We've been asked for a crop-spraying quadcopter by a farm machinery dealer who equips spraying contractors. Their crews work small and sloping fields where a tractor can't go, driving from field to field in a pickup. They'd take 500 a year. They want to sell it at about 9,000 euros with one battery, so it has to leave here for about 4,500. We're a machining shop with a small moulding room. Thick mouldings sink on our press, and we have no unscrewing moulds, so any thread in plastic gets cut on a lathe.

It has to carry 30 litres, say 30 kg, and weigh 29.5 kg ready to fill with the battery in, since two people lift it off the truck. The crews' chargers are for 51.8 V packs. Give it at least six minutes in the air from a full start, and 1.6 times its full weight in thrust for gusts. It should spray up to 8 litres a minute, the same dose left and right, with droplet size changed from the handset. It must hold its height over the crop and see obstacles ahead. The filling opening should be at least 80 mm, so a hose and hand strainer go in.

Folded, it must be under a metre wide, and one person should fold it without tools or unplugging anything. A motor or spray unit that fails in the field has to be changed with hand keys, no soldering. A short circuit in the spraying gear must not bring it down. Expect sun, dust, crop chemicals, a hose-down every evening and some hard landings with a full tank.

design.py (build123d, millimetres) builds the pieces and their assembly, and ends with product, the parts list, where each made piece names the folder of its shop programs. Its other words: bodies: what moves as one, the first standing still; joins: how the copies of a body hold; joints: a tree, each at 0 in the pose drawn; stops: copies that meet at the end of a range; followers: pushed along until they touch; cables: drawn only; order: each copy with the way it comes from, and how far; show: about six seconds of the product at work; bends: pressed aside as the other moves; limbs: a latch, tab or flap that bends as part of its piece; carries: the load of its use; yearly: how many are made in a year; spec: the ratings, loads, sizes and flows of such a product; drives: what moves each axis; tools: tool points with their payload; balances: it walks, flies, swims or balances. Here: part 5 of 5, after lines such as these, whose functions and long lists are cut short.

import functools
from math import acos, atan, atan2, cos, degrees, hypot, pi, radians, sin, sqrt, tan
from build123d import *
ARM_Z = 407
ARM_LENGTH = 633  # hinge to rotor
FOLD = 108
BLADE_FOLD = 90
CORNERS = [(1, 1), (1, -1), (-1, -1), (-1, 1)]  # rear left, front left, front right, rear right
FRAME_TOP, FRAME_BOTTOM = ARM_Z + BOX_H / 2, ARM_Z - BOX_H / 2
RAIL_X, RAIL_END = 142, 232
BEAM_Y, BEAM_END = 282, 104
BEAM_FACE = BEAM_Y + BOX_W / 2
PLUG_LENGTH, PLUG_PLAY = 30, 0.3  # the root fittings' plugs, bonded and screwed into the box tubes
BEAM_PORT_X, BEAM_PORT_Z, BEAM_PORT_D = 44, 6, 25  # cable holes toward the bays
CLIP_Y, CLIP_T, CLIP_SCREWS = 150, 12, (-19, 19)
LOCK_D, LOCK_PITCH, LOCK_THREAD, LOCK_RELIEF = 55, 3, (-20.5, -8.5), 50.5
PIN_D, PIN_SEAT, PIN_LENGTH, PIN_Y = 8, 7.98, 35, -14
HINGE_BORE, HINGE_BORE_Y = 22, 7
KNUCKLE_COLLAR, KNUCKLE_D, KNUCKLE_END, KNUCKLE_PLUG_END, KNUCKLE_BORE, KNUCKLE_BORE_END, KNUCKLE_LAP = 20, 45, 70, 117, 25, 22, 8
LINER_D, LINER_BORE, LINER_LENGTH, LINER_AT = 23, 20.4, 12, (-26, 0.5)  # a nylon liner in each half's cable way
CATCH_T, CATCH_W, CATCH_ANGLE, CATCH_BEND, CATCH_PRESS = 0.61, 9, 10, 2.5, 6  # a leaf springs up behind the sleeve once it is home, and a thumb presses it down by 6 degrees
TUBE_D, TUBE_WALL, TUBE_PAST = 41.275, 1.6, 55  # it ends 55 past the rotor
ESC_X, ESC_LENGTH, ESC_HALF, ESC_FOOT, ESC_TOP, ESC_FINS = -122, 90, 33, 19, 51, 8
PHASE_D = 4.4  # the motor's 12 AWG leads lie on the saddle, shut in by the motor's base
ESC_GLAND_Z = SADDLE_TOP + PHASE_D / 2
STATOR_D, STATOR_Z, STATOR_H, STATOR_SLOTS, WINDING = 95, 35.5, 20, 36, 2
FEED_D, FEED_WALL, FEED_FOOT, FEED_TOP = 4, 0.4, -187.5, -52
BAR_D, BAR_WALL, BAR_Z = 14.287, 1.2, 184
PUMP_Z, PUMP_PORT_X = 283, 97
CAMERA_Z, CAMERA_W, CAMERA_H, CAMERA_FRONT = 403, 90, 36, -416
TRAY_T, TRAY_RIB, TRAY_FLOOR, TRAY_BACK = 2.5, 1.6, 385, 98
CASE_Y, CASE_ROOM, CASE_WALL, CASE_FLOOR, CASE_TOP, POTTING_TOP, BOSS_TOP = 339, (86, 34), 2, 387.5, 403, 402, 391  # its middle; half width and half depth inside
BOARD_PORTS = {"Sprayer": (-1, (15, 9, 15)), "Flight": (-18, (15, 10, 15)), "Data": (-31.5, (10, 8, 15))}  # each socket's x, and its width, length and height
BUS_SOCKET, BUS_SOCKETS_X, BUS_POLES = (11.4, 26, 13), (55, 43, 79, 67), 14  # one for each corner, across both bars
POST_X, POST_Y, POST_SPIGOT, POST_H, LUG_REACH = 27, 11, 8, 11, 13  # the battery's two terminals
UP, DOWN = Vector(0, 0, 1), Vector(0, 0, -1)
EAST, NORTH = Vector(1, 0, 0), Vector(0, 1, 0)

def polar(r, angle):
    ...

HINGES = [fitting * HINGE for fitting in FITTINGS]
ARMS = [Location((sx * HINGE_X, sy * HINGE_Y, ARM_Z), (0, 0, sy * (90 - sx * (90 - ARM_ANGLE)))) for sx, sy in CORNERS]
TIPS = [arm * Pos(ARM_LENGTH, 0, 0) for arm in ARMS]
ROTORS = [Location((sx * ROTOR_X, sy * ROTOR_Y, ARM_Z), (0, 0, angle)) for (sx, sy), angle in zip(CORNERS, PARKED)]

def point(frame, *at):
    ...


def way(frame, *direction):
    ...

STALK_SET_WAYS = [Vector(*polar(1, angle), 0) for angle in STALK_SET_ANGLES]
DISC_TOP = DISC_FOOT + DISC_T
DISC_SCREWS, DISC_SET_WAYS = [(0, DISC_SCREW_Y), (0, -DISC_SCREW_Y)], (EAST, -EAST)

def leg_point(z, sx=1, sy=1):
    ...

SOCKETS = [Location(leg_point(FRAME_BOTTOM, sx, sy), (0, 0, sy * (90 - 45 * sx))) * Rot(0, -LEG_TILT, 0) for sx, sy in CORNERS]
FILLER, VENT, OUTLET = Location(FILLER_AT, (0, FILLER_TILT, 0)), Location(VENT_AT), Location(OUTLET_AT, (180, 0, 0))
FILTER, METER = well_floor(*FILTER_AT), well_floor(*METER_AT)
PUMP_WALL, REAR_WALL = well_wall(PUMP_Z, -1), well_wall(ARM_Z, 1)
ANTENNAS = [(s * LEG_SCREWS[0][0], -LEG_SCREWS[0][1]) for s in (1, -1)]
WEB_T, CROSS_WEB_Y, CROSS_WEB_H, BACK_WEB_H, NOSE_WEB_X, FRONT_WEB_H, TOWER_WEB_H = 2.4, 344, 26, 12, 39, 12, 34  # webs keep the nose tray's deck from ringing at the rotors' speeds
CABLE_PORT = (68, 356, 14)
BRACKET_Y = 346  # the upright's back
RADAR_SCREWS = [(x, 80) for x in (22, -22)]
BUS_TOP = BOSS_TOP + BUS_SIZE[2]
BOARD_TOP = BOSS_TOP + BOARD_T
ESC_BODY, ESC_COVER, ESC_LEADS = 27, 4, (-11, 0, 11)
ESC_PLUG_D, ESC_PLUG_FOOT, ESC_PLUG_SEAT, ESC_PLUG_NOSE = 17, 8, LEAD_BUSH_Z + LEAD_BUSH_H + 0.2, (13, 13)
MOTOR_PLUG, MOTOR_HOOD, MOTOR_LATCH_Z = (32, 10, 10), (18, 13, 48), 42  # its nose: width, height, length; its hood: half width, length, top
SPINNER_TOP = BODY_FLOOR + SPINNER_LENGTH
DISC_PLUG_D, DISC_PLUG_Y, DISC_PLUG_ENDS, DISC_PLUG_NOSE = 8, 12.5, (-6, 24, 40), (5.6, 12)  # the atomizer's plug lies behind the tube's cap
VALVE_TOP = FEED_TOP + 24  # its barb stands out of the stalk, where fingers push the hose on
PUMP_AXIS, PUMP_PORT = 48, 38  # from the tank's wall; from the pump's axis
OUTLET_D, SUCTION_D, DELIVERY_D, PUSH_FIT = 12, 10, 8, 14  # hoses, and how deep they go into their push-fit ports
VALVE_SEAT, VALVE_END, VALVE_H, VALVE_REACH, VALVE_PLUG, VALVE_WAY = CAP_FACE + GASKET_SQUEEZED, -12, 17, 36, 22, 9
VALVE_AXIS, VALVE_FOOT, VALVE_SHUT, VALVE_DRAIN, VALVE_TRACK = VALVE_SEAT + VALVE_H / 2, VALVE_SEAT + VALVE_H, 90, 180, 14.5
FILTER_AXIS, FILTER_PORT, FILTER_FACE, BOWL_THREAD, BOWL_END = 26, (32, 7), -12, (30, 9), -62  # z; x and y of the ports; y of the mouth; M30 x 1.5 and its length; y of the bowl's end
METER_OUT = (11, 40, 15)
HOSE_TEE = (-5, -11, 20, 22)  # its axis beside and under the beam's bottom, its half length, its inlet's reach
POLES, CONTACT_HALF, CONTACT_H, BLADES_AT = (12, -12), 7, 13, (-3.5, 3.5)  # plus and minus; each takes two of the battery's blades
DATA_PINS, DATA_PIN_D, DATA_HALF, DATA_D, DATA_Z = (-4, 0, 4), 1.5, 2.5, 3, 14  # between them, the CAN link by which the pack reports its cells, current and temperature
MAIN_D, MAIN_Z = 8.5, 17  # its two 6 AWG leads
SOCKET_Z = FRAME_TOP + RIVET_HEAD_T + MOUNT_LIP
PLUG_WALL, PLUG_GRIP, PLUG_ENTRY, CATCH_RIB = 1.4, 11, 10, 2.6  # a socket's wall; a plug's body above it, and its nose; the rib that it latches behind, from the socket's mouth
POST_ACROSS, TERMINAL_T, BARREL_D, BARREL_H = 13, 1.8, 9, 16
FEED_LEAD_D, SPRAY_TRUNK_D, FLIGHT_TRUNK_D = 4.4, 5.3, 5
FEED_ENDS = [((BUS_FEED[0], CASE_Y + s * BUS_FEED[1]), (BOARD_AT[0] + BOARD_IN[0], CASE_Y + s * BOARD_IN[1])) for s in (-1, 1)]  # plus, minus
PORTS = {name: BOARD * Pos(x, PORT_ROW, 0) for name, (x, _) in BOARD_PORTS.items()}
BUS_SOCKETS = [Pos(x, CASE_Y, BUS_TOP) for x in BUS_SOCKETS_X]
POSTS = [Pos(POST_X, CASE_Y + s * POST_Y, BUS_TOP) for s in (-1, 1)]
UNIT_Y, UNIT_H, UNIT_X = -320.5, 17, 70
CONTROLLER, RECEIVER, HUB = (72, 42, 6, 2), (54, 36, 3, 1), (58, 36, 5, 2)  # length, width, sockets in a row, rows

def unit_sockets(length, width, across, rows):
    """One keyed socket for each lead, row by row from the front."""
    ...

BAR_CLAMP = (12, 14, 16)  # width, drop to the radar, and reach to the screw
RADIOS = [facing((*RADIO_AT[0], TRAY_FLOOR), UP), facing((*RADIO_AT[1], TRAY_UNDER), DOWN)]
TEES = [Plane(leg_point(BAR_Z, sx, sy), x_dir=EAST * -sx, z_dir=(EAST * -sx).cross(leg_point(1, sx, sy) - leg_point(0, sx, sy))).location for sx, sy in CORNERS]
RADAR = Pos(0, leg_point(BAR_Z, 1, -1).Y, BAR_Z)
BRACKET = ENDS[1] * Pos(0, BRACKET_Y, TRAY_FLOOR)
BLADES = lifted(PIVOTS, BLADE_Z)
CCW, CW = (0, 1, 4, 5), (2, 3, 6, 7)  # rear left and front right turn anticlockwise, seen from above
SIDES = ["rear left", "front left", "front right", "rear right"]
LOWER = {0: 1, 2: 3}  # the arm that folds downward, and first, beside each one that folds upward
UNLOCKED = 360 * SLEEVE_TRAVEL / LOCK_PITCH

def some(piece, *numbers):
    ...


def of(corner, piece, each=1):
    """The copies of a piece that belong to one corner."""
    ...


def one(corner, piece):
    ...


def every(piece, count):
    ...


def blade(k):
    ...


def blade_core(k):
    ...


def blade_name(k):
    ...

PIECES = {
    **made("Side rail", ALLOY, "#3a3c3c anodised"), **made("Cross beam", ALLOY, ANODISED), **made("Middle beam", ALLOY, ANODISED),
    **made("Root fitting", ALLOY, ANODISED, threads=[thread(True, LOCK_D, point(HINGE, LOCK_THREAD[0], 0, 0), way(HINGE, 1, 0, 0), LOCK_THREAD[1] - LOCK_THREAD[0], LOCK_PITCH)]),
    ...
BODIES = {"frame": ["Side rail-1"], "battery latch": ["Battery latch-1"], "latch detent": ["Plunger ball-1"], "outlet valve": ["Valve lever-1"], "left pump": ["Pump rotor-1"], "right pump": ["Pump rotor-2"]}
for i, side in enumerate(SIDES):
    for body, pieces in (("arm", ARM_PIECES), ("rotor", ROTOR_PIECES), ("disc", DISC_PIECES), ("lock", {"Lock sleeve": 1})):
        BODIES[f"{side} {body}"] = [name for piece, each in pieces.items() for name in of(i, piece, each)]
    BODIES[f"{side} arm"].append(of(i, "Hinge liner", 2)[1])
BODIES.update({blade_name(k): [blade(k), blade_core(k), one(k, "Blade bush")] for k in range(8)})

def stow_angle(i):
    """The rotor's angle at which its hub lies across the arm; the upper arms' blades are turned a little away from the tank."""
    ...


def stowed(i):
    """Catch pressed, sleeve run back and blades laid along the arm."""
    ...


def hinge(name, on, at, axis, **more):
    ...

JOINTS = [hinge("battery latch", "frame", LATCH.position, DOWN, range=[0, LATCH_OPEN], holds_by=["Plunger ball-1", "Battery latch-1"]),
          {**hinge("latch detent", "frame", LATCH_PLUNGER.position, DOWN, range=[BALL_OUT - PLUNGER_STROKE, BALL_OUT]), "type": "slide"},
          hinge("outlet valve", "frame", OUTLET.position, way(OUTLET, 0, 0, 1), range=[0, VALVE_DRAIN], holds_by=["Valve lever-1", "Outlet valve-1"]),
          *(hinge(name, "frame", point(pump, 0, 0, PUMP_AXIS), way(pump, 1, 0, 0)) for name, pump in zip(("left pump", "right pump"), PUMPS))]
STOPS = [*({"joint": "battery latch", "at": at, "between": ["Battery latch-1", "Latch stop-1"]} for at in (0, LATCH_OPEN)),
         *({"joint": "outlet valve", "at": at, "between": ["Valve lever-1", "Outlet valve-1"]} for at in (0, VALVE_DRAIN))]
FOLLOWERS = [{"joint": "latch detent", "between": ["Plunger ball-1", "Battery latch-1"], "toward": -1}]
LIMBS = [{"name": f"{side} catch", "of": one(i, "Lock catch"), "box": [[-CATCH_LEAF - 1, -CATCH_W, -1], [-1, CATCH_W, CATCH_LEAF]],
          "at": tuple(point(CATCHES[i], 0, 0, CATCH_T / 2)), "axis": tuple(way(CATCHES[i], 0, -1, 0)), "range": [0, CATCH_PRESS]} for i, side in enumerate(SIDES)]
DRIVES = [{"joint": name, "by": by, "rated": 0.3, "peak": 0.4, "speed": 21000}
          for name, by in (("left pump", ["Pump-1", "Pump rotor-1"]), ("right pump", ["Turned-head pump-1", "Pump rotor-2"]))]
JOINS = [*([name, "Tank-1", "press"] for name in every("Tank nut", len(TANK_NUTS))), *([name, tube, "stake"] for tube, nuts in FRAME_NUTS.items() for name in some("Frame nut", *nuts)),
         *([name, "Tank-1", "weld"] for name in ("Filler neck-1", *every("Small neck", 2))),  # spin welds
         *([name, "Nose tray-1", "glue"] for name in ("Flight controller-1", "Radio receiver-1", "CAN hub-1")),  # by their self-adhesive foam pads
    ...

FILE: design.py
for i, side in enumerate(SIDES):
    arm, skid = f"{side} arm", f"Skid-{i // 2 + 1}"
    first = {**stowed(LOWER[i]), f"{SIDES[LOWER[i]]} arm": FOLD} if i in LOWER else {}
    JOINTS += [hinge(arm, "frame", point(HINGES[i], 0, PIN_Y, 0), way(HINGES[i], 0, 0, -1), range=[0, FOLD], after={**first, **stowed(i)},
                     holds_by=[one(i, "Lock sleeve"), one(i, "Root fitting")]),
               {**hinge(f"{side} lock", arm, HINGES[i].position, way(HINGES[i], 1, 0, 0), range=[0, UNLOCKED], after={f"{side} catch": CATCH_PRESS},
                        holds_by=[one(i, "Lock catch"), one(i, "Lock sleeve")]), "type": "screw", "pitch": LOCK_PITCH, "comes_out": True},
               hinge(f"{side} rotor", arm, ROTORS[i].position, UP), hinge(f"{side} disc", arm, point(TIPS[i], 0, 0, DISC_TOP), UP),
               *(hinge(blade_name(k), f"{side} rotor", BLADES[k].position, UP, range=[-BLADE_FOLD, BLADE_FOLD], holds_by=[f"Blade washer-{2 * k + 2}", blade(k)]) for k in (2 * i, 2 * i + 1))]
    STOPS += [*({"joint": arm, "at": at, "between": [one(i, "Arm knuckle"), one(i, "Root fitting")]} for at in (0, FOLD)),
              {"joint": f"{side} lock", "at": 0, "between": [one(i, "Lock sleeve"), one(i, "Arm knuckle")]},
              {"joint": f"{side} lock", "at": UNLOCKED, "between": [one(i, "Lock sleeve"), of(i, "Tube screw", 4)[0]]},
              *({"joint": blade_name(k), "at": at, "between": [blade(k), one(i, "Propeller hub")]} for k in (2 * i, 2 * i + 1) for at in (BLADE_FOLD, -BLADE_FOLD))]
    # A full aircraft hovers on 152 N a rotor, at 2650 rpm and 6.7 N m; 12 N m gives 274 N at 3540 rpm.
    DRIVES += [{"joint": f"{side} rotor", "by": [one(i, "Stator"), one(i, "Magnet ring")], "rated": 7, "peak": 12, "speed": 24000},
               {"joint": f"{side} disc", "by": [one(i, "Disc motor"), one(i, "Disc motor shaft")], "rated": 0.05, "peak": 0.08, "speed": 60000}]
    JOINS += [[one(i, a), one(i, b), how] for a, b, how in (
        ("Arm knuckle", "Arm tube", "glue"), ("Hinge pin", "Root fitting", "press"), ("Shaft screw", "Motor shaft", "glue"),
        ("Tube cap", "Arm tube", "press"), ("Motor saddle", "Arm tube", "clamp"),
        ("Controller strap", "Arm tube", "clamp"), ("Stator", "Motor base", "glue"), ("Magnet ring", "Motor bell", "glue"), ("Motor shaft", "Motor bell", "press"),
        ("Feed tube", "Disc motor", "glue"), ("Drip valve", "Feed tube", "press"), ("Disc seal", "Atomizer body", "press"),
        ("Saddle dowel", "Motor saddle", "press"), ("Lead bush", "Arm tube", "press"), ("Corner guard", "Root fitting", "press"),
        ("Lead plug", "Bus socket", "snap"), ("Controller plug", "Speed controller", "snap"), ("Motor plug", "Speed controller", "snap"),
        ("Lead clip", "Arm tube", "glue"), ("Lead clip", "Disc socket", "clamp"),
        ("Hose bush", "Saddle cap", "press"), ("Bumper", "Arm clip", "snap"), ("Disc ring", "Atomizer disc", "weld"))]  # the last is ultrasonic
    JOINS += [*([name, one(i, half), "press"] for name, half in zip(of(i, "Hinge liner", 2), ("Root fitting", "Arm knuckle"))),
              *(join for k in (2 * i, 2 * i + 1) for join in ([blade_core(k), blade(k), "overmould"], *([one(k, "Blade bush"), shot, "press"] for shot in (blade(k), blade_core(k))))),
              [one(i, "Foot pad"), skid, "press"], *([name, one(i, "Arm knuckle"), "press"] for name in of(i, "Hinge bush", 2)),
              [one(i, "Root fitting"), f"Side rail-{i // 2 + 1}", "glue"], [one(i, "Root fitting"), f"Cross beam-{1 if CORNERS[i][1] > 0 else 2}", "glue"],
              *([name, one(i, "Motor bell"), "glue"] for name in of(i, "Hub screw", 4)), *([name, one(i, "Propeller hub"), "glue"] for name in of(i, "Blade bolt", 2)),
              *([name, one(i, "Disc hub"), "glue"] for name in (*of(i, "Disc set screw", 2), *of(i, "Disc screw", 2))),
              *([name, one(i, "Motor base"), "press"] for name in of(i, "Bearing outer ring", 2)), *([name, one(i, "Motor shaft"), "press"] for name in of(i, "Bearing inner ring", 2))]


# ---------------------------------------------------------------- order of assembly
def put(names, direction=None, travel=40):
    step = {"put": [names] if isinstance(names, str) else list(names)}
    return step if direction is None else {**step, "from": tuple(Vector(direction)), "travel": travel}


def group(name, steps, direction, travel):
    return [{"group": name, "steps": steps}, put("@" + name, direction, travel)]


def motor_steps(i):
    outer, inner = of(i, "Bearing outer ring", 2), of(i, "Bearing inner ring", 2)
    return [put(one(i, "Motor base")), put([outer[1], inner[1]], DOWN), put([one(i, "Bearing spacer"), one(i, "Shaft spacer")], DOWN),
            put([outer[0], inner[0]], DOWN), put(one(i, "Circlip"), DOWN), put(one(i, "Stator"), UP),
            *group(f"{SIDES[i]} bell", [put(one(i, "Motor bell")), put(one(i, "Magnet ring"), DOWN), put(one(i, "Motor shaft"), UP)], UP, 50),
            put(one(i, "Shaft washer"), DOWN), put(one(i, "Shaft screw"), DOWN),
            *group(f"{SIDES[i]} saddle", [put(one(i, "Motor saddle")), put(one(i, "Saddle dowel"), UP)], DOWN, 40), put(of(i, "Motor screw", 4), DOWN)]


def atomizer_steps(i):
    return [put(one(i, "Atomizer body")), put(one(i, "Disc seal"), DOWN), put([one(i, "Disc motor"), one(i, "Disc motor shaft")], UP, 70),
            put(of(i, "Disc motor screw", 2), DOWN), put(one(i, "Disc hub"), DOWN, 20),
            *(put(name, way(TIPS[i], *across), 12) for name, across in zip(of(i, "Disc set screw", 2), DISC_SET_WAYS)),
            *group(f"{SIDES[i]} disc", [put(one(i, "Atomizer disc")), put(one(i, "Disc ring"), UP)], DOWN, 30), put(of(i, "Disc screw", 2), DOWN),
            put(one(i, "Feed tube"), UP, 60), put(one(i, "Drip valve"), UP),
            put(one(i, "Atomizer cap"), UP, 120), put(one(i, "Stalk"), UP, 110)]


def arm_steps(i, out):
    return [put(one(i, "Arm tube")), *group(f"{SIDES[i]} motor", motor_steps(i), UP, 40), put(one(i, "Saddle cap"), DOWN), put(of(i, "Clamp screw", 4), DOWN),
            put(one(i, "Lead bush"), UP), *group(f"{SIDES[i]} controller", [put(one(i, "Speed controller")), put(one(i, "Controller plug"), DOWN, 25)], UP, 40),
            put(one(i, "Motor plug"), out, MOTOR_PLUG[2] + 0.5), put(one(i, "Controller strap"), DOWN, 50), put(of(i, "Strap screw", 4), DOWN), put(one(i, "Hose bush"), DOWN),
            put(one(i, "Stalk pad"), DOWN), put(of(i, "Stalk spacer", 4), DOWN), put(one(i, "Stalk flange"), DOWN), put(of(i, "Stalk screw", 4), DOWN),
            *group(f"{SIDES[i]} atomizer", atomizer_steps(i), DOWN, 40),
            *(put(name, way(TIPS[i], *across), 15) for name, across in zip(of(i, "Stalk set screw", 2), STALK_SET_WAYS)),
            put(one(i, "Lead clip"), out, 50), put([one(i, "Disc socket"), one(i, "Disc plug")], out, 70), put(one(i, "Tube cap"), out)]


def fit_arm(i):
    """The knuckle is pinned first; the sleeve goes over it, the catch behind the sleeve, and the finished arm onto its plug."""
    out, across, screws = way(HINGES[i], 1, 0, 0), way(HINGES[i], 0, 0, 1), of(i, "Tube screw", 4)
    (upper, lower), (inner, outer) = of(i, "Hinge bush", 2), of(i, "Hinge liner", 2)
    return [put(inner, out), put(one(i, "Corner guard"), UP),
            *group(f"{SIDES[i]} knuckle", [put(one(i, "Arm knuckle")), put(upper, across), put(lower, -across), put(outer, -out, 30)], out, 30),
            put(one(i, "Hinge pin"), across, 45), put(one(i, "Lock sleeve"), out, 145), put(one(i, "Lock catch"), way(HINGES[i], 0, 1, 0), 15), put(one(i, "Catch screw"), way(HINGES[i], 0, 1, 0), 15),
            *group(f"{SIDES[i]} arm", arm_steps(i, out), out, 60), put(screws[:2], across, 20), put(screws[2:], -across, 20)]


def propeller_steps(i):
    washers = of(i, "Blade washer", 4)
    return [put(one(i, "Propeller hub"), UP), put(of(i, "Hub screw", 4), UP), put(washers[::2], UP),
            *(step for k in (2 * i, 2 * i + 1) for step in group(blade_name(k), [put(blade_core(k)), put(blade(k), UP), put(one(k, "Blade bush"), UP)], UP, 40)),
            put(washers[1::2], UP), put(of(i, "Blade spring", 2), UP), put(one(i, "Hub plate"), UP), put(of(i, "Blade bolt", 2), UP)]


def skid_steps(k):
    steps = [put(f"Skid-{k + 1}"), {"put": of(k, "Foot pad", 2), "along": f"Skid-{k + 1}"}]
    for i in (2 * k, 2 * k + 1):
        steps += [put(one(i, "Leg socket"), way(SOCKETS[i], 0, 0, 1)), put(one(i, "Leg bolt"), way(SOCKETS[i], 1, 0, 0)), put(one(i, "Leg nut"), way(SOCKETS[i], -1, 0, 0), 15)]
    return steps


def tee_steps(i):
    out = way(TEES[i], 0, 0, 1)
    return [put(one(i, "Tee shell A"), out, 25), put(one(i, "Tee shell B"), -out, 25), put(of(i, "Tee bolt", 2), out, 25), put(of(i, "Tee nut", 2), -out, 15)]

def module_steps():
    """The power module is built, tried and potted on the bench."""
    return [put("Power case-1"),
            *group("bus bars", [put("Bus bar-1"), put(every("Bus socket", 4), UP), put("Bus bar-2", DOWN), put(every("Terminal post", 2), UP)], UP, 40),
            *group("board", [put("Power board-1"), put([*every("Fuse holder", 4), *(f"{port} socket-1" for port in PORTS)], UP)], UP, 40),
            {"put": ["Potting-1"], "in_place": "poured"}, put(["Sprayer fuse-1", *every("Converter fuse", 3)], UP), put(every("Fuse cap", 4), UP)]


def tank_steps():
    pump_nuts, rear_nuts, floor_nuts = every("Tank nut", 8), of(2, "Tank nut", 4), of(3, "Tank nut", 4)
    outlet = [put("Outlet cap-1"), put("Small gasket-2", UP), put("Valve gasket-1", DOWN), put(["Outlet valve-1", "Valve lever-1"], DOWN), put("Outlet nut-1", UP)]
    ahead = way(FILTER, 0, -1, 0)
    line_filter = [put("Filter head-1"), put("Strainer-1", ahead, 20), put("Bowl gasket-1", ahead, 60), put("Filter bowl-1", ahead, 65)]
    return [put("Tank-1"), put(pump_nuts, PUMP_OUT), put(rear_nuts, REAR_OUT), put(floor_nuts, FLOOR_OUT),
            put("Filler neck-1", way(FILLER, 0, 0, 1)), put("Small neck-1", UP), put("Small neck-2", DOWN), *group("outlet", outlet, DOWN, 50),
            put("Flow meter-1", FLOOR_OUT), put(of(1, "Floor screw", 2), FLOOR_OUT), *group("filter", line_filter, FLOOR_OUT, 40), put(of(0, "Floor screw", 2), FLOOR_OUT)]


PUMP_OUT, REAR_OUT, FLOOR_OUT = (way(wall, 0, 0, 1) for wall in (PUMP_WALL, REAR_WALL, FILTER))
ORDER = [
    put("Cross beam-1"), put("Root fitting-1", EAST), put("Root fitting-4", -EAST), put(every("Side rail", 2), -NORTH),
    *group("front end", [put("Cross beam-2"), put("Root fitting-2", EAST), put("Root fitting-3", -EAST)], -NORTH, 40),
    put(some("Rail screw", 1, 2, 3, 4), EAST), put(some("Rail screw", 5, 6, 7, 8), -EAST),
    *group("tail tray", [put("Tail tray-1"), put(some("Tray sleeve", 1, 2, 7, 8), -NORTH, 10)], NORTH, 40), put(some("Beam screw", 1, 2, 7, 8), NORTH, 20),
    *group("nose tray", [put("Nose tray-1"), put(some("Tray sleeve", 3, 4, 5, 6), NORTH, 10)], -NORTH, 40), put(some("Beam screw", 3, 4, 5, 6), -NORTH, 20),
    put("Middle beam-1", UP, 60), put(some("Middle beam screw", 1, 2), EAST), put(some("Middle beam screw", 3, 4), -EAST),
    put(of(0, "Beam grommet", 2), NORTH, 20), put(of(1, "Beam grommet", 2), -NORTH, 20), put(every("Slot grommet", 4), DOWN, 20),
    put(some("Frame nut", 1, 2, 3, 4, 11, 12), EAST, 20), put(some("Frame nut", 5, 6, 7, 8, 9, 10), -EAST, 20),
    put(some("Frame nut", 13, 14, 15, 16), DOWN, 20), put(some("Frame nut", 17, 18), UP, 20),
    put("Tray grommet-1", UP, 20),
    put(every("Hose tee", 2), DOWN), put(every("Hose tee screw", 4), DOWN), put(some("Metering orifice", 1, 4), EAST, 25), put(some("Metering orifice", 2, 3), -EAST, 25),
    *group("left skid", skid_steps(0), DOWN, 30), *group("right skid", skid_steps(1), DOWN, 30), put(every("Socket screw", 8), DOWN, 16),
    put("Cross bar-1", NORTH), *tee_steps(0), *tee_steps(3),
    *group("radar bar", [put("Cross bar-2"), put("Bar clamp-1", EAST, 160), put("Bar clamp-2", -EAST, 160), put("Terrain radar-1", DOWN), put(every("Bar clamp screw", 2), UP)], -NORTH, 40),
    *tee_steps(1), *tee_steps(2),
    put(some("Arm clip", 1, 2), EAST), put(some("Arm clip", 3, 4), -EAST), put(some("Clip screw", 1, 2, 3, 4), EAST, 100), put(some("Clip screw", 5, 6, 7, 8), -EAST, 100),
    put(some("Bumper", 1, 3), UP, 20), put(some("Bumper", 2, 4), DOWN, 20),
    put(every("Battery guide", 2), UP, 60), put(some("Guide screw", 1, 2), -EAST), put(some("Guide screw", 3, 4), EAST),
    *group("battery socket", [put(["Battery socket-1", *every("Socket contact", 2), "Data contact-1"]), put(every("Socket mount", 2), UP), put(every("Mount sleeve", 2), UP)], UP, 40),
    put(every("Battery socket screw", 2), UP),
    put("Radio antenna-1", UP, 15), put("Antenna nut-1", DOWN, 15), put("Radio antenna-2", DOWN, 15), put("Antenna nut-2", UP, 15),
    *group("power module", module_steps(), UP, 70), put(every("Case screw", 4), UP), put(every("Case nut", 4), DOWN, 15),
    put(every("Battery lug", 2), UP), put(every("Terminal screw", 2), UP), put(every("Terminal boot", 2), UP),
    put("Camera-1", UP), put(every("Camera screw", 2), DOWN),
    *group("obstacle radar", [put("Radar bracket-1"), put("Obstacle radar-1", -NORTH), put(every("Radar screw", 2), NORTH)], UP, 60),
    put(every("Bracket screw", 2), UP), put(every("Bracket nut", 2), DOWN),
    put(["Flight controller-1", "Radio receiver-1", "CAN hub-1"], UP, 20),
    *(step for i in range(4) for step in fit_arm(i)), put([*every("Lead plug", 4), *(f"{port} plug-1" for port in PORTS)], UP, 20), put(every("Duct plug", 2), UP),
    *group("tank", tank_steps(), UP, 340),
    put(every("Tank screw", 4), REAR_OUT, 25), put(["Pump-1", "Pump rotor-1"], PUMP_OUT), put(["Turned-head pump-1", "Pump rotor-2"], PUMP_OUT), put(every("Pump screw", 8), PUMP_OUT),
    *group("filler cap", [put("Filler cap-1"), put("Filler gasket-1", way(FILLER, 0, 0, -1))], way(FILLER, 0, 0, 1), 40),
    *group("vent cap", [put("Vent cap-1"), put("Small gasket-1", DOWN), put("Vent valve-1", UP)], UP, 40),
    put(every("Satellite antenna", 2), UP), put(["Nose cover-1", "Tail cover-1"], UP, 130), put(every("Cover screw", 8), DOWN, 100),
    *(step for i in range(4) for step in propeller_steps(i)),
    put("Battery-1", UP, 270), put("Latch stop-1", UP), put(["Plunger-1", "Plunger ball-1"], UP), put("Battery latch-1", UP), put("Latch spring-1", UP), put("Latch screw-1", UP)]

# ---------------------------------------------------------------- cables and hoses
# Supply rails:
#   51.8 V, 180 A in a full hover (450 A for seconds): battery with its own switch and fuse > socket > two leads with bolted lugs > the power module's bus bars.
#     Each speed controller takes 42 A (110 A peak) by a red and a black lead, with a keyed, latched plug at each end, and drives its rotor with 68 A (126 A peak) by three phase leads on a plug.
#   51.8 V, 11 A (16 A peak), for the sprayer alone: bus bars > power board, fused 20 A > plug > trunk cable of 2 x 2 mm2 in the right rail > CAN hub.
#     The hub feeds and commands two pumps (3 A each) and four disc motors (1.2 A each), each with its own driver; each disc motor's lead has a plug behind the tube's cap.
#   12 V, 0.95 A, for flight: two converters on the power board, each with its own fuse and able to carry it alone > plug > trunk cable of 8 x 0.35 mm2 in the left rail > flight controller.
#     It feeds the receiver, two satellite antennas and, through the hub, the terrain radar and flow meter, and commands each speed controller by a signal lead.
#   12 V, 0.92 A, for sight: a third fused converter > the same trunk cable > flight controller > camera and obstacle radar.
# The battery reports its cells, current and temperature by CAN: socket > data lead > power board > the same trunk cable > flight controller. The board adds the bus voltage, divided by 21.
# The receiver has a coaxial lead to each of its two antennas; the tail's runs in the right rail.
# The motors are sensorless and have no brakes. The battery's switch, or the stop on the radio, cuts the drives.
# In each arm the leads and the hose lie in a loose coil, which gives the 45 mm that the fold takes and draws them back through the hinge's liners.
# Signal plugs, cable ties and the braided sleeve over each hinge's bundle are not drawn
POWER_D, SIGNAL_D, DISC_LEAD_D, HOSE_D, COAX_D = 5, 3, 2.5, 6, 2.8  # the first is 10 AWG
COIL_R, COIL_FROM, COIL_PITCH, COIL_TURNS = 12, 150, 100, 3
RED, RUBBER, CLEAR = "#b3201a plastic", "black rubber", "clear"
LANES = [polar(5.7, 60 * k) for k in range(6)]  # places in a duct's section: to the left in the rear left corner's plan, and up
LEFT_LANES, RIGHT_LANES, TRUNK_LANE, HOSE_LANE, MIDDLE_LANE = (LANES[1], LANES[0]), (LANES[2], LANES[3]), LANES[4], LANES[5], (0, 0)
CORNER_AT, CORNER_R, CORNER_SQUEEZE = (126.5, 264), 18.2, 0.55  # the bend round the corner guard, where the lanes lie closer
UNIT_TOP, PLUG_TOP = TRAY_FLOOR + UNIT_H, BOARD_TOP + BOARD_PORTS["Flight"][1][2] + PLUG_GRIP


def cable(d, finish, through):
    return {"d": d, "finish": finish, "through": through}


def fixed(at, direction, body="frame"):
    return [body, tuple(Vector(at)), tuple(Vector(direction).normalized())]


def backward(points):
    return [fixed(at, -Vector(direction), body) for body, at, direction in reversed(points)]


def in_frame(i, x, y, heading, lane, lift=0):
    """A point of a lane, given in the plan of the rear left corner."""
    (sx, sy), (dx, dy), (u, v) = CORNERS[i], polar(1, heading), lane
    return fixed((sx * (x - u * dy), sy * (y + u * dx), ARM_Z + v + lift), (sx * dx, sy * dy, 0))


def in_arm(i, x, u, z, rise=0):
    sx, sy = CORNERS[i]
    dx, dz = polar(1, rise)
    return fixed(point(ARMS[i], x, sx * sy * u, z), way(ARMS[i], dx, 0, dz), f"{SIDES[i]} arm")


def beam_duct(i, lane):
    return [in_frame(i, x, BEAM_Y, 0, lane) for x in (BEAM_END - PLUG_LENGTH + 2, BEAM_END + 12)]


def from_port(i, lane):
    """Through a cross beam's cable hole and into its duct."""
    u, v = lane
    return [in_frame(i, BEAM_PORT_X - 1, BEAM_FACE - 1, -62, (u * 0.7, v), BEAM_PORT_Z - 2), *beam_duct(i, lane)]


def into_rail(i, lane):
    """From a cross beam's cable hole, round the corner guard and into the side rail."""
    (x, y), (u, v) = CORNER_AT, lane
    bend = [in_frame(i, x + CORNER_R * sin(radians(a)), y + CORNER_R * cos(radians(a)), -a, (u * CORNER_SQUEEZE, v)) for a in (0, 45, 90)]
    return [*from_port(i, lane)[:-1], *bend, in_frame(i, RAIL_X, RAIL_END - PLUG_LENGTH, -90, lane)]


def along_rail(i, start, lane):
    """From the other end of the aircraft, through the side rail and between the clips' nuts, to this corner's hinge."""
    u, v = lane
    return [*into_rail(i ^ 1, start), in_frame(i ^ 1, RAIL_X, CLIP_Y, -90, (-u, v)), in_frame(i, RAIL_X, CLIP_Y, 90, lane), in_frame(i, RAIL_X, RAIL_END - PLUG_LENGTH, 90, lane),
            in_frame(i, RAIL_X + 2, CORNER_AT[1] + 2, 90, (u * CORNER_SQUEEZE, v))]


def end_to_end(rear, lane):
    """From a rear corner's cable hole to the one in front of it."""
    return [*into_rail(rear, lane), *backward(into_rail(rear ^ 1, lane))]


def coil(i, lane):
    """The spare length, inside the arm's tube."""
    (sx, sy), start = CORNERS[i], degrees(atan2(lane[1], lane[0]))
    points = []
    for k in range(4 * COIL_TURNS + 1):
        u, v = polar(COIL_R, start + 90 * k)
        points.append(fixed(point(ARMS[i], COIL_FROM + k * COIL_PITCH / 4, sx * sy * u, v), way(ARMS[i], COIL_PITCH / (2 * pi), -sx * sy * v, u), f"{SIDES[i]} arm"))
    return points


def through_hinge(i, lane):
    """Through both liners and the knuckle, and along the coil."""
    (sx, sy), (u, v) = CORNERS[i], lane
    liners = [fixed(point(HINGES[i], x + LINER_LENGTH / 2, HINGE_BORE_Y, 0) + way(ARMS[i], 0, sx * sy * u, v), way(ARMS[i], 1, 0, 0), body) for x, body in zip(LINER_AT, ("frame", f"{SIDES[i]} arm"))]
    return [*liners, in_arm(i, 44, u, v), in_arm(i, KNUCKLE_PLUG_END, u, v), *coil(i, lane)]


def to_controller(i, lane):
    u, v = lane
    x = ARM_LENGTH + ESC_X + (-3 if v > 1 else 3)
    return [*through_hinge(i, lane), in_arm(i, x - 20, u, v - 13), in_arm(i, x, u * 0.8, ESC_PLUG_FOOT, 90)]


def to_tip(i, lane):
    return [*through_hinge(i, lane), in_arm(i, ARM_LENGTH + ESC_X, lane[0], -13)]


def down_stalk(i, x, z):
    return [in_arm(i, ARM_LENGTH + x, 0, -TUBE_D / 2, -90), in_arm(i, ARM_LENGTH + x, 0, z, -90)]


def sockets_of(x, sizes):
    """The sockets of a unit on the nose tray."""
    return [Vector(x + u, UNIT_Y + v, UNIT_TOP - 1) for u, v in unit_sockets(*sizes)]


CONTROLLER_PLUGS, RECEIVER_PLUGS, HUB_PLUGS = sockets_of(0, CONTROLLER), sockets_of(UNIT_X, RECEIVER), sockets_of(-UNIT_X, HUB)


def from_bus(i, pole):
    """A supply lead's way from its plug to the beam; those of the right arms cross over the left ones."""
    (sx, sy), plug = CORNERS[i], BUS_SOCKETS[i].position
    start = fixed((plug.X + (2 * pole - 1) * BUS_SOCKET[0] / 4, CASE_Y - BUS_SOCKET[1] / 2, BUS_TOP + BUS_SOCKET[2] + PLUG_GRIP / 2), -NORTH)
    y, z = BEAM_FACE + 11.5 - POWER_D * pole, FRAME_TOP - 9 - sy * POWER_D / 2
    return [start] if sx > 0 else [start, fixed((plug.X - 24, y, z), -EAST), fixed((-2, y + 2, z - 2), -EAST)]


def arm_cables(i):
    sx, sy = CORNERS[i]
    arm, cables = f"{SIDES[i]} arm", []
    for pole, (lane, passing, finish) in enumerate(zip(LEFT_LANES, RIGHT_LANES, (RED, RUBBER))):
        run = from_port(i, lane) if sy > 0 else along_rail(i, passing, lane)
        cables.append(cable(POWER_D, finish, [*from_bus(i, pole), *run, *to_controller(i, lane)]))
    signal, disc = (along_rail(i, lane, lane) if sy > 0 else from_port(i, own) for lane, own in zip(RIGHT_LANES, LEFT_LANES))
    cables.append(cable(SIGNAL_D, RUBBER, [fixed(CONTROLLER_PLUGS[(11, 10, 7, 6)[i]], UP), *signal, *to_controller(i, RIGHT_LANES[0])]))
    over = [fixed((0, UNIT_Y - 6, UNIT_TOP + 26 + 2 * sy), EAST)] if sx > 0 else []
    socket, plug, back = (fixed(point(TIPS[i], x, y, 0), way(TIPS[i], s, 0, 0), arm) for x, y, s in ((DISC_PLUG_ENDS[0], DISC_PLUG_Y, 1), (DISC_PLUG_ENDS[2], DISC_PLUG_Y, 1), (DISC_PLUG_ENDS[2], -8, -1)))
    turn = fixed(point(TIPS[i], DISC_PLUG_ENDS[2] + 10, 2, 0), way(TIPS[i], 0, -1, 0), arm)
    cables.append(cable(DISC_LEAD_D, RUBBER, [fixed(HUB_PLUGS[(9, 8, 6, 5)[i]], UP), *over, *disc, *to_tip(i, RIGHT_LANES[1]), socket]))
    cables.append(cable(DISC_LEAD_D, RUBBER, [plug, turn, back, *down_stalk(i, 4.9, SPINNER_TOP)]))
    y, z, half, _ = HOSE_TEE
    cables.append(cable(HOSE_D, CLEAR, [fixed((sx * half, sy * (BEAM_Y + y), FRAME_BOTTOM + z), EAST * sx), *beam_duct(i, HOSE_LANE), *to_tip(i, HOSE_LANE),
                                        in_arm(i, ARM_LENGTH - 24, 0, 4), *down_stalk(i, 0, VALVE_TOP)]))
    hood = ARM_LENGTH + ESC_X + ESC_LENGTH / 2 + MOTOR_HOOD[1]
    return cables + [cable(PHASE_D, RUBBER, [in_arm(i, hood, u, ESC_GLAND_Z), in_arm(i, ARM_LENGTH - 40, u, ESC_GLAND_Z), in_arm(i, ARM_LENGTH - 31, u, STATOR_Z - WINDING, 45)]) for u in ESC_LEADS]


def tank_hoses():
    """Cock to filter, and filter to flow meter."""
    (x, y), (_, reach, z) = FILTER_PORT, METER_OUT
    inlet, outlet = (point(FILTER, s * x, y, FILTER_AXIS) for s in (-1, 1))
    cock, bend = point(OUTLET, -VALVE_REACH, 0, VALVE_AXIS), 3.2 * OUTLET_D
    return [cable(OUTLET_D, CLEAR, [fixed(cock, -EAST), fixed(cock + (-bend, bend, 3), NORTH), fixed(inlet + (-bend, -bend, -3), NORTH), fixed(inlet, EAST)]),
            cable(OUTLET_D, CLEAR, [fixed(outlet, EAST), fixed(point(METER, 0, -reach, z), way(METER, 0, 1, 0))])]


def pump_hoses(sx):
    """Flow meter to pump, and pump to the hose tee of the front arms (left pump) or rear arms (right pump)."""
    inlet, outlet = (point(PUMP_WALL, sx * PUMP_PORT_X, s * PUMP_PORT, PUMP_AXIS) for s in (-1, 1))
    x, y, z = METER_OUT
    across = [] if sx > 0 else [fixed((46, -198, 132), -NORTH), fixed((8, -236, 132), -EAST), fixed((-24, -240, 132), (-1, -0.3, 0))]
    suction = [fixed(point(METER, sx * x, y, z), way(METER, 0, 1, 0)), *across, fixed((sx * 72, -264, 144), (sx * (0.6 - 0.4 * sx), -0.8, 0.8)), fixed((sx * 88, -284, BAR_Z + 6), (sx * 0.2, -0.4, 1)), fixed(inlet, UP)]
    level, tee = FRAME_BOTTOM + HOSE_TEE[1], BEAM_Y + HOSE_TEE[0] + HOSE_TEE[3]
    run = [fixed((66, -326, 362), (-1, -0.2, 0.2))] if sx > 0 else [
        fixed((-112, -272, 362), (-0.6, 1, 0.15)), *(fixed((-RAIL_X + 4, y, FRAME_BOTTOM - 4.5), NORTH) for y in (-190, 0, 205)), fixed((-104, 284, 366), (0.7, 1, 0))]
    return [cable(SUCTION_D, CLEAR, suction),
            cable(DELIVERY_D, CLEAR, [fixed(outlet, UP), *run, fixed((sx * 28, -sx * (tee + 28), level - 2), EAST * -sx), fixed((0, -sx * tee, level), NORTH * sx)])]


def under_nose(k, points):
    """From the hub down through the nose tray."""
    port = Vector(-CABLE_PORT[0], -CABLE_PORT[1], TRAY_FLOOR) + Vector(*polar(3.4, 90 * k + 45), 0)
    plug = HUB_PLUGS[k]
    return cable(3.5 if k < 2 else SIGNAL_D, RUBBER, [fixed(plug, UP), fixed(((plug.X + port.X) / 2, -CROSS_WEB_Y, UNIT_TOP + 24), -NORTH), fixed(port + UP * 26, DOWN),
                                                     fixed(port, DOWN), fixed(port + DOWN * 8, DOWN), *points])


def down_the_leg(dx):
    """Tied behind the front right leg and along the cross bar."""
    return [fixed((-104, -312, 358), (-1, 1, -0.2)), *(fixed(leg_point(z, -1, -1) + Vector(16 + dx, 9, 0), leg_point(0, -1, -1) - leg_point(1, -1, -1)) for z in (320, BAR_Z + 44)),
            fixed((-120, RADAR.position.Y + 10, BAR_Z + dx), EAST), fixed((-70, RADAR.position.Y + 10, BAR_Z + dx), EAST)]


def from_controller(k, over, end, direction):
    return cable(DISC_LEAD_D, RUBBER, [fixed(CONTROLLER_PLUGS[k], UP), *over, fixed(end, direction)])


def port_top(name):
    """Where a lead leaves one of the power board's plugs."""
    return Vector(PORTS[name].position.X, PORTS[name].position.Y, PLUG_TOP)


def trunk(d, name, over, rear, before, plug):
    """From a plug on the power board, through a side rail, to a unit in the nose."""
    return cable(d, RUBBER, [fixed(port_top(name), UP), *over, *end_to_end(rear, TRUNK_LANE), *before, fixed(plug, DOWN)])


def potted(x, y, z, rising):
    """A lead's way out of the potting, or into it."""
    points = [fixed((x, y, z), UP), fixed((x, y, POTTING_TOP + 1), UP)]
    return points if rising else backward(points)


def arch(start, end):
    """The top of a link's half circle over the potting."""
    span = Vector(end) - Vector(start)
    return fixed(Vector(*start, POTTING_TOP + 1) + span / 2 + UP * span.length / 2, span)


CABLES = [
    *(one_cable for i in range(4) for one_cable in arm_cables(i)), *tank_hoses(), *pump_hoses(1), *pump_hoses(-1),
    *(cable(MAIN_D, finish, [fixed((x, BEAM_Y + CONTACT_HALF, SOCKET_Z + MAIN_Z), NORTH), fixed((x, BEAM_Y + 16, SOCKET_Z + MAIN_Z), NORTH), fixed(point(post, -LUG_REACH, 0, POST_H + BARREL_H + 3), DOWN)])
      for x, post, finish in zip(POLES, POSTS, (RED, RUBBER))),
    cable(DATA_D, RUBBER, [fixed((0, BEAM_Y + CONTACT_HALF, SOCKET_Z + DATA_Z), NORTH), fixed((0, BEAM_Y + 14, SOCKET_Z + DATA_Z), NORTH), fixed((-24, 312, 442), (-1, 0.5, 0)),
                           fixed((-66, 344, 440), (-0.6, 1, -0.1)), fixed(port_top("Data"), DOWN)]),
    *(cable(FEED_LEAD_D, finish, [*potted(*bar, BUS_TOP, True), arch(bar, board), *potted(*board, BOARD_TOP, False)]) for (bar, board), finish in zip(FEED_ENDS, (RED, RUBBER))),
    trunk(SPRAY_TRUNK_D, "Sprayer", [fixed((-38, 344, 437), (0.2, -1, 0)), fixed((-33, 316, 418), (0, -1, -0.8))], 3,
          [fixed((-35.5, -314, 420.5), (-0.5, -1, 0.9)), fixed((-49.5, -324, 426), (-1, -0.3, -0.1))], HUB_PLUGS[7]),
    trunk(FLIGHT_TRUNK_D, "Flight", [fixed((-55, 344, 436), (0.2, -1, 0)), fixed((-20, 305, 434), EAST), fixed((6, 305, 432), (1, 0, -0.3))], 0, [fixed((22, -316, 417), (-1, -0.7, 0.2))], CONTROLLER_PLUGS[9]),
    cable(COAX_D, RUBBER, [fixed(point(RADIOS[1], 0, 0, -7), UP), fixed((-84, 334, 420), (1, -0.8, 0.2)), fixed((-42, 314, 412), (0.3, -1, -0.1)), *end_to_end(3, MIDDLE_LANE),
                           fixed((-16, -306, 428), (1, -0.2, 0.3)), fixed((52, -326, 428), (1, -0.3, -0.2)), fixed(RECEIVER_PLUGS[1], DOWN)]),
    cable(COAX_D, RUBBER, [fixed(RECEIVER_PLUGS[2], UP), fixed((76, -343, 418), (-0.5, -1, 0)), fixed((70, -357, 404), (0, -0.3, -1)), fixed(point(RADIOS[0], 0, 0, 6) - EAST * 5, EAST)]),
    *(under_nose(k, [fixed(point(PUMP_WALL, sx * 29, 25, PUMP_AXIS), DOWN)]) for k, sx in enumerate((1, -1))),
    under_nose(2, [*down_the_leg(0), fixed(point(RADAR, -20, 18, -BAR_CLAMP[1]), DOWN)]),
    under_nose(3, [*down_the_leg(3.2), fixed((-44, -266, 142), (0.1, 1, -0.2)), fixed((-42, -180, 142), NORTH), fixed((-10, -116, 140), (1, 0.6, 0)), fixed(point(METER, -22, 0, METER_OUT[2]), EAST)]),
    from_controller(1, [fixed((-NOSE_WEB_X + 6, -333, 418), -EAST)], HUB_PLUGS[4], DOWN), from_controller(4, [fixed((NOSE_WEB_X, -333, 418), EAST)], RECEIVER_PLUGS[0], DOWN),
    from_controller(2, [fixed((-4, -347, 423), (0, -1, 0.2))], (-2, -BRACKET_Y - 14, CAMERA_Z + 14), DOWN),
    from_controller(3, [fixed((4, -344, 419), (0, -1, 0.3))], point(BRACKET, 2, 10, RADAR_SCREWS[0][1] - 30), UP),
    *(from_controller(k, [fixed((sx * 70, -318, 438), (sx, 0.4, 0))], (sx * (ANTENNAS[0][0] - 6), ANTENNAS[0][1], FRAME_TOP + 4), (sx, 0.3, 0)) for k, sx in ((5, 1), (0, -1)))]


def running(turns):
    """Every drive after so many turns of the rotors; neighbours turn opposite ways."""
    rotors = {f"{side} rotor": stow_angle(i) + 360 * turns * (1 if 2 * i in CCW else -1) for i, side in enumerate(SIDES)}
    return {**rotors, **{f"{side} disc": 900 * turns for side in SIDES}, "left pump": 360 * turns, "right pump": 360 * turns}


product = {
    "name": "Crop-spraying quadcopter",
    "yearly": 500,
    "pieces": PIECES,
    "bodies": BODIES,
    "joins": JOINS,
    "joints": JOINTS,
    "stops": STOPS,
    "followers": FOLLOWERS,
    "limbs": LIMBS,
    "bends": [[one(i, "Bumper"), one(i, "Arm tube")] for i in range(4)],
    "drives": DRIVES,
    "tools": [{"on": "Tank-1", "at": [0, -80, 330], "payload_kg": 30}],
    "balances": True,
    "cables": CABLES,
    "order": ORDER,
    "show": [{"move": running(6), "seconds": 3.5, "steady": True},
             {"move": {f"{side} catch": CATCH_PRESS for side in SIDES}, "seconds": 0.2},
             {"move": {name: value for i in range(4) for name, value in stowed(i).items() if "rotor" not in name}, "seconds": 1},
             {"move": {f"{SIDES[i]} arm": FOLD for i in LOWER.values()}, "seconds": 1},
             {"move": {f"{SIDES[i]} arm": FOLD for i in LOWER}, "seconds": 1}],
    "carries": [{"on": ["Tank-1"], "newtons": 300}],
    "spec": {"grams": 29500, "volts": 51.8,
             "flows": [*({"of": "water", "bar": 1, "in": tuple(point(OUTLET, 0, 0, VALVE_END)), "out": tuple(point(tip, 0, 0, FEED_FOOT + 2)), "bore": 1.5,
                          "open": {"outlet valve": 0}, "shut": {"outlet valve": VALVE_SHUT}} for tip in TIPS),
                       {"of": "water", "bar": 0.05, "in": tuple(point(OUTLET, 0, 0, VALVE_END)), "out": tuple(point(OUTLET, VALVE_REACH - 2, 0, VALVE_AXIS)), "bore": 8,
                        "open": {"outlet valve": VALVE_DRAIN}, "shut": {"outlet valve": 0}}]},
}
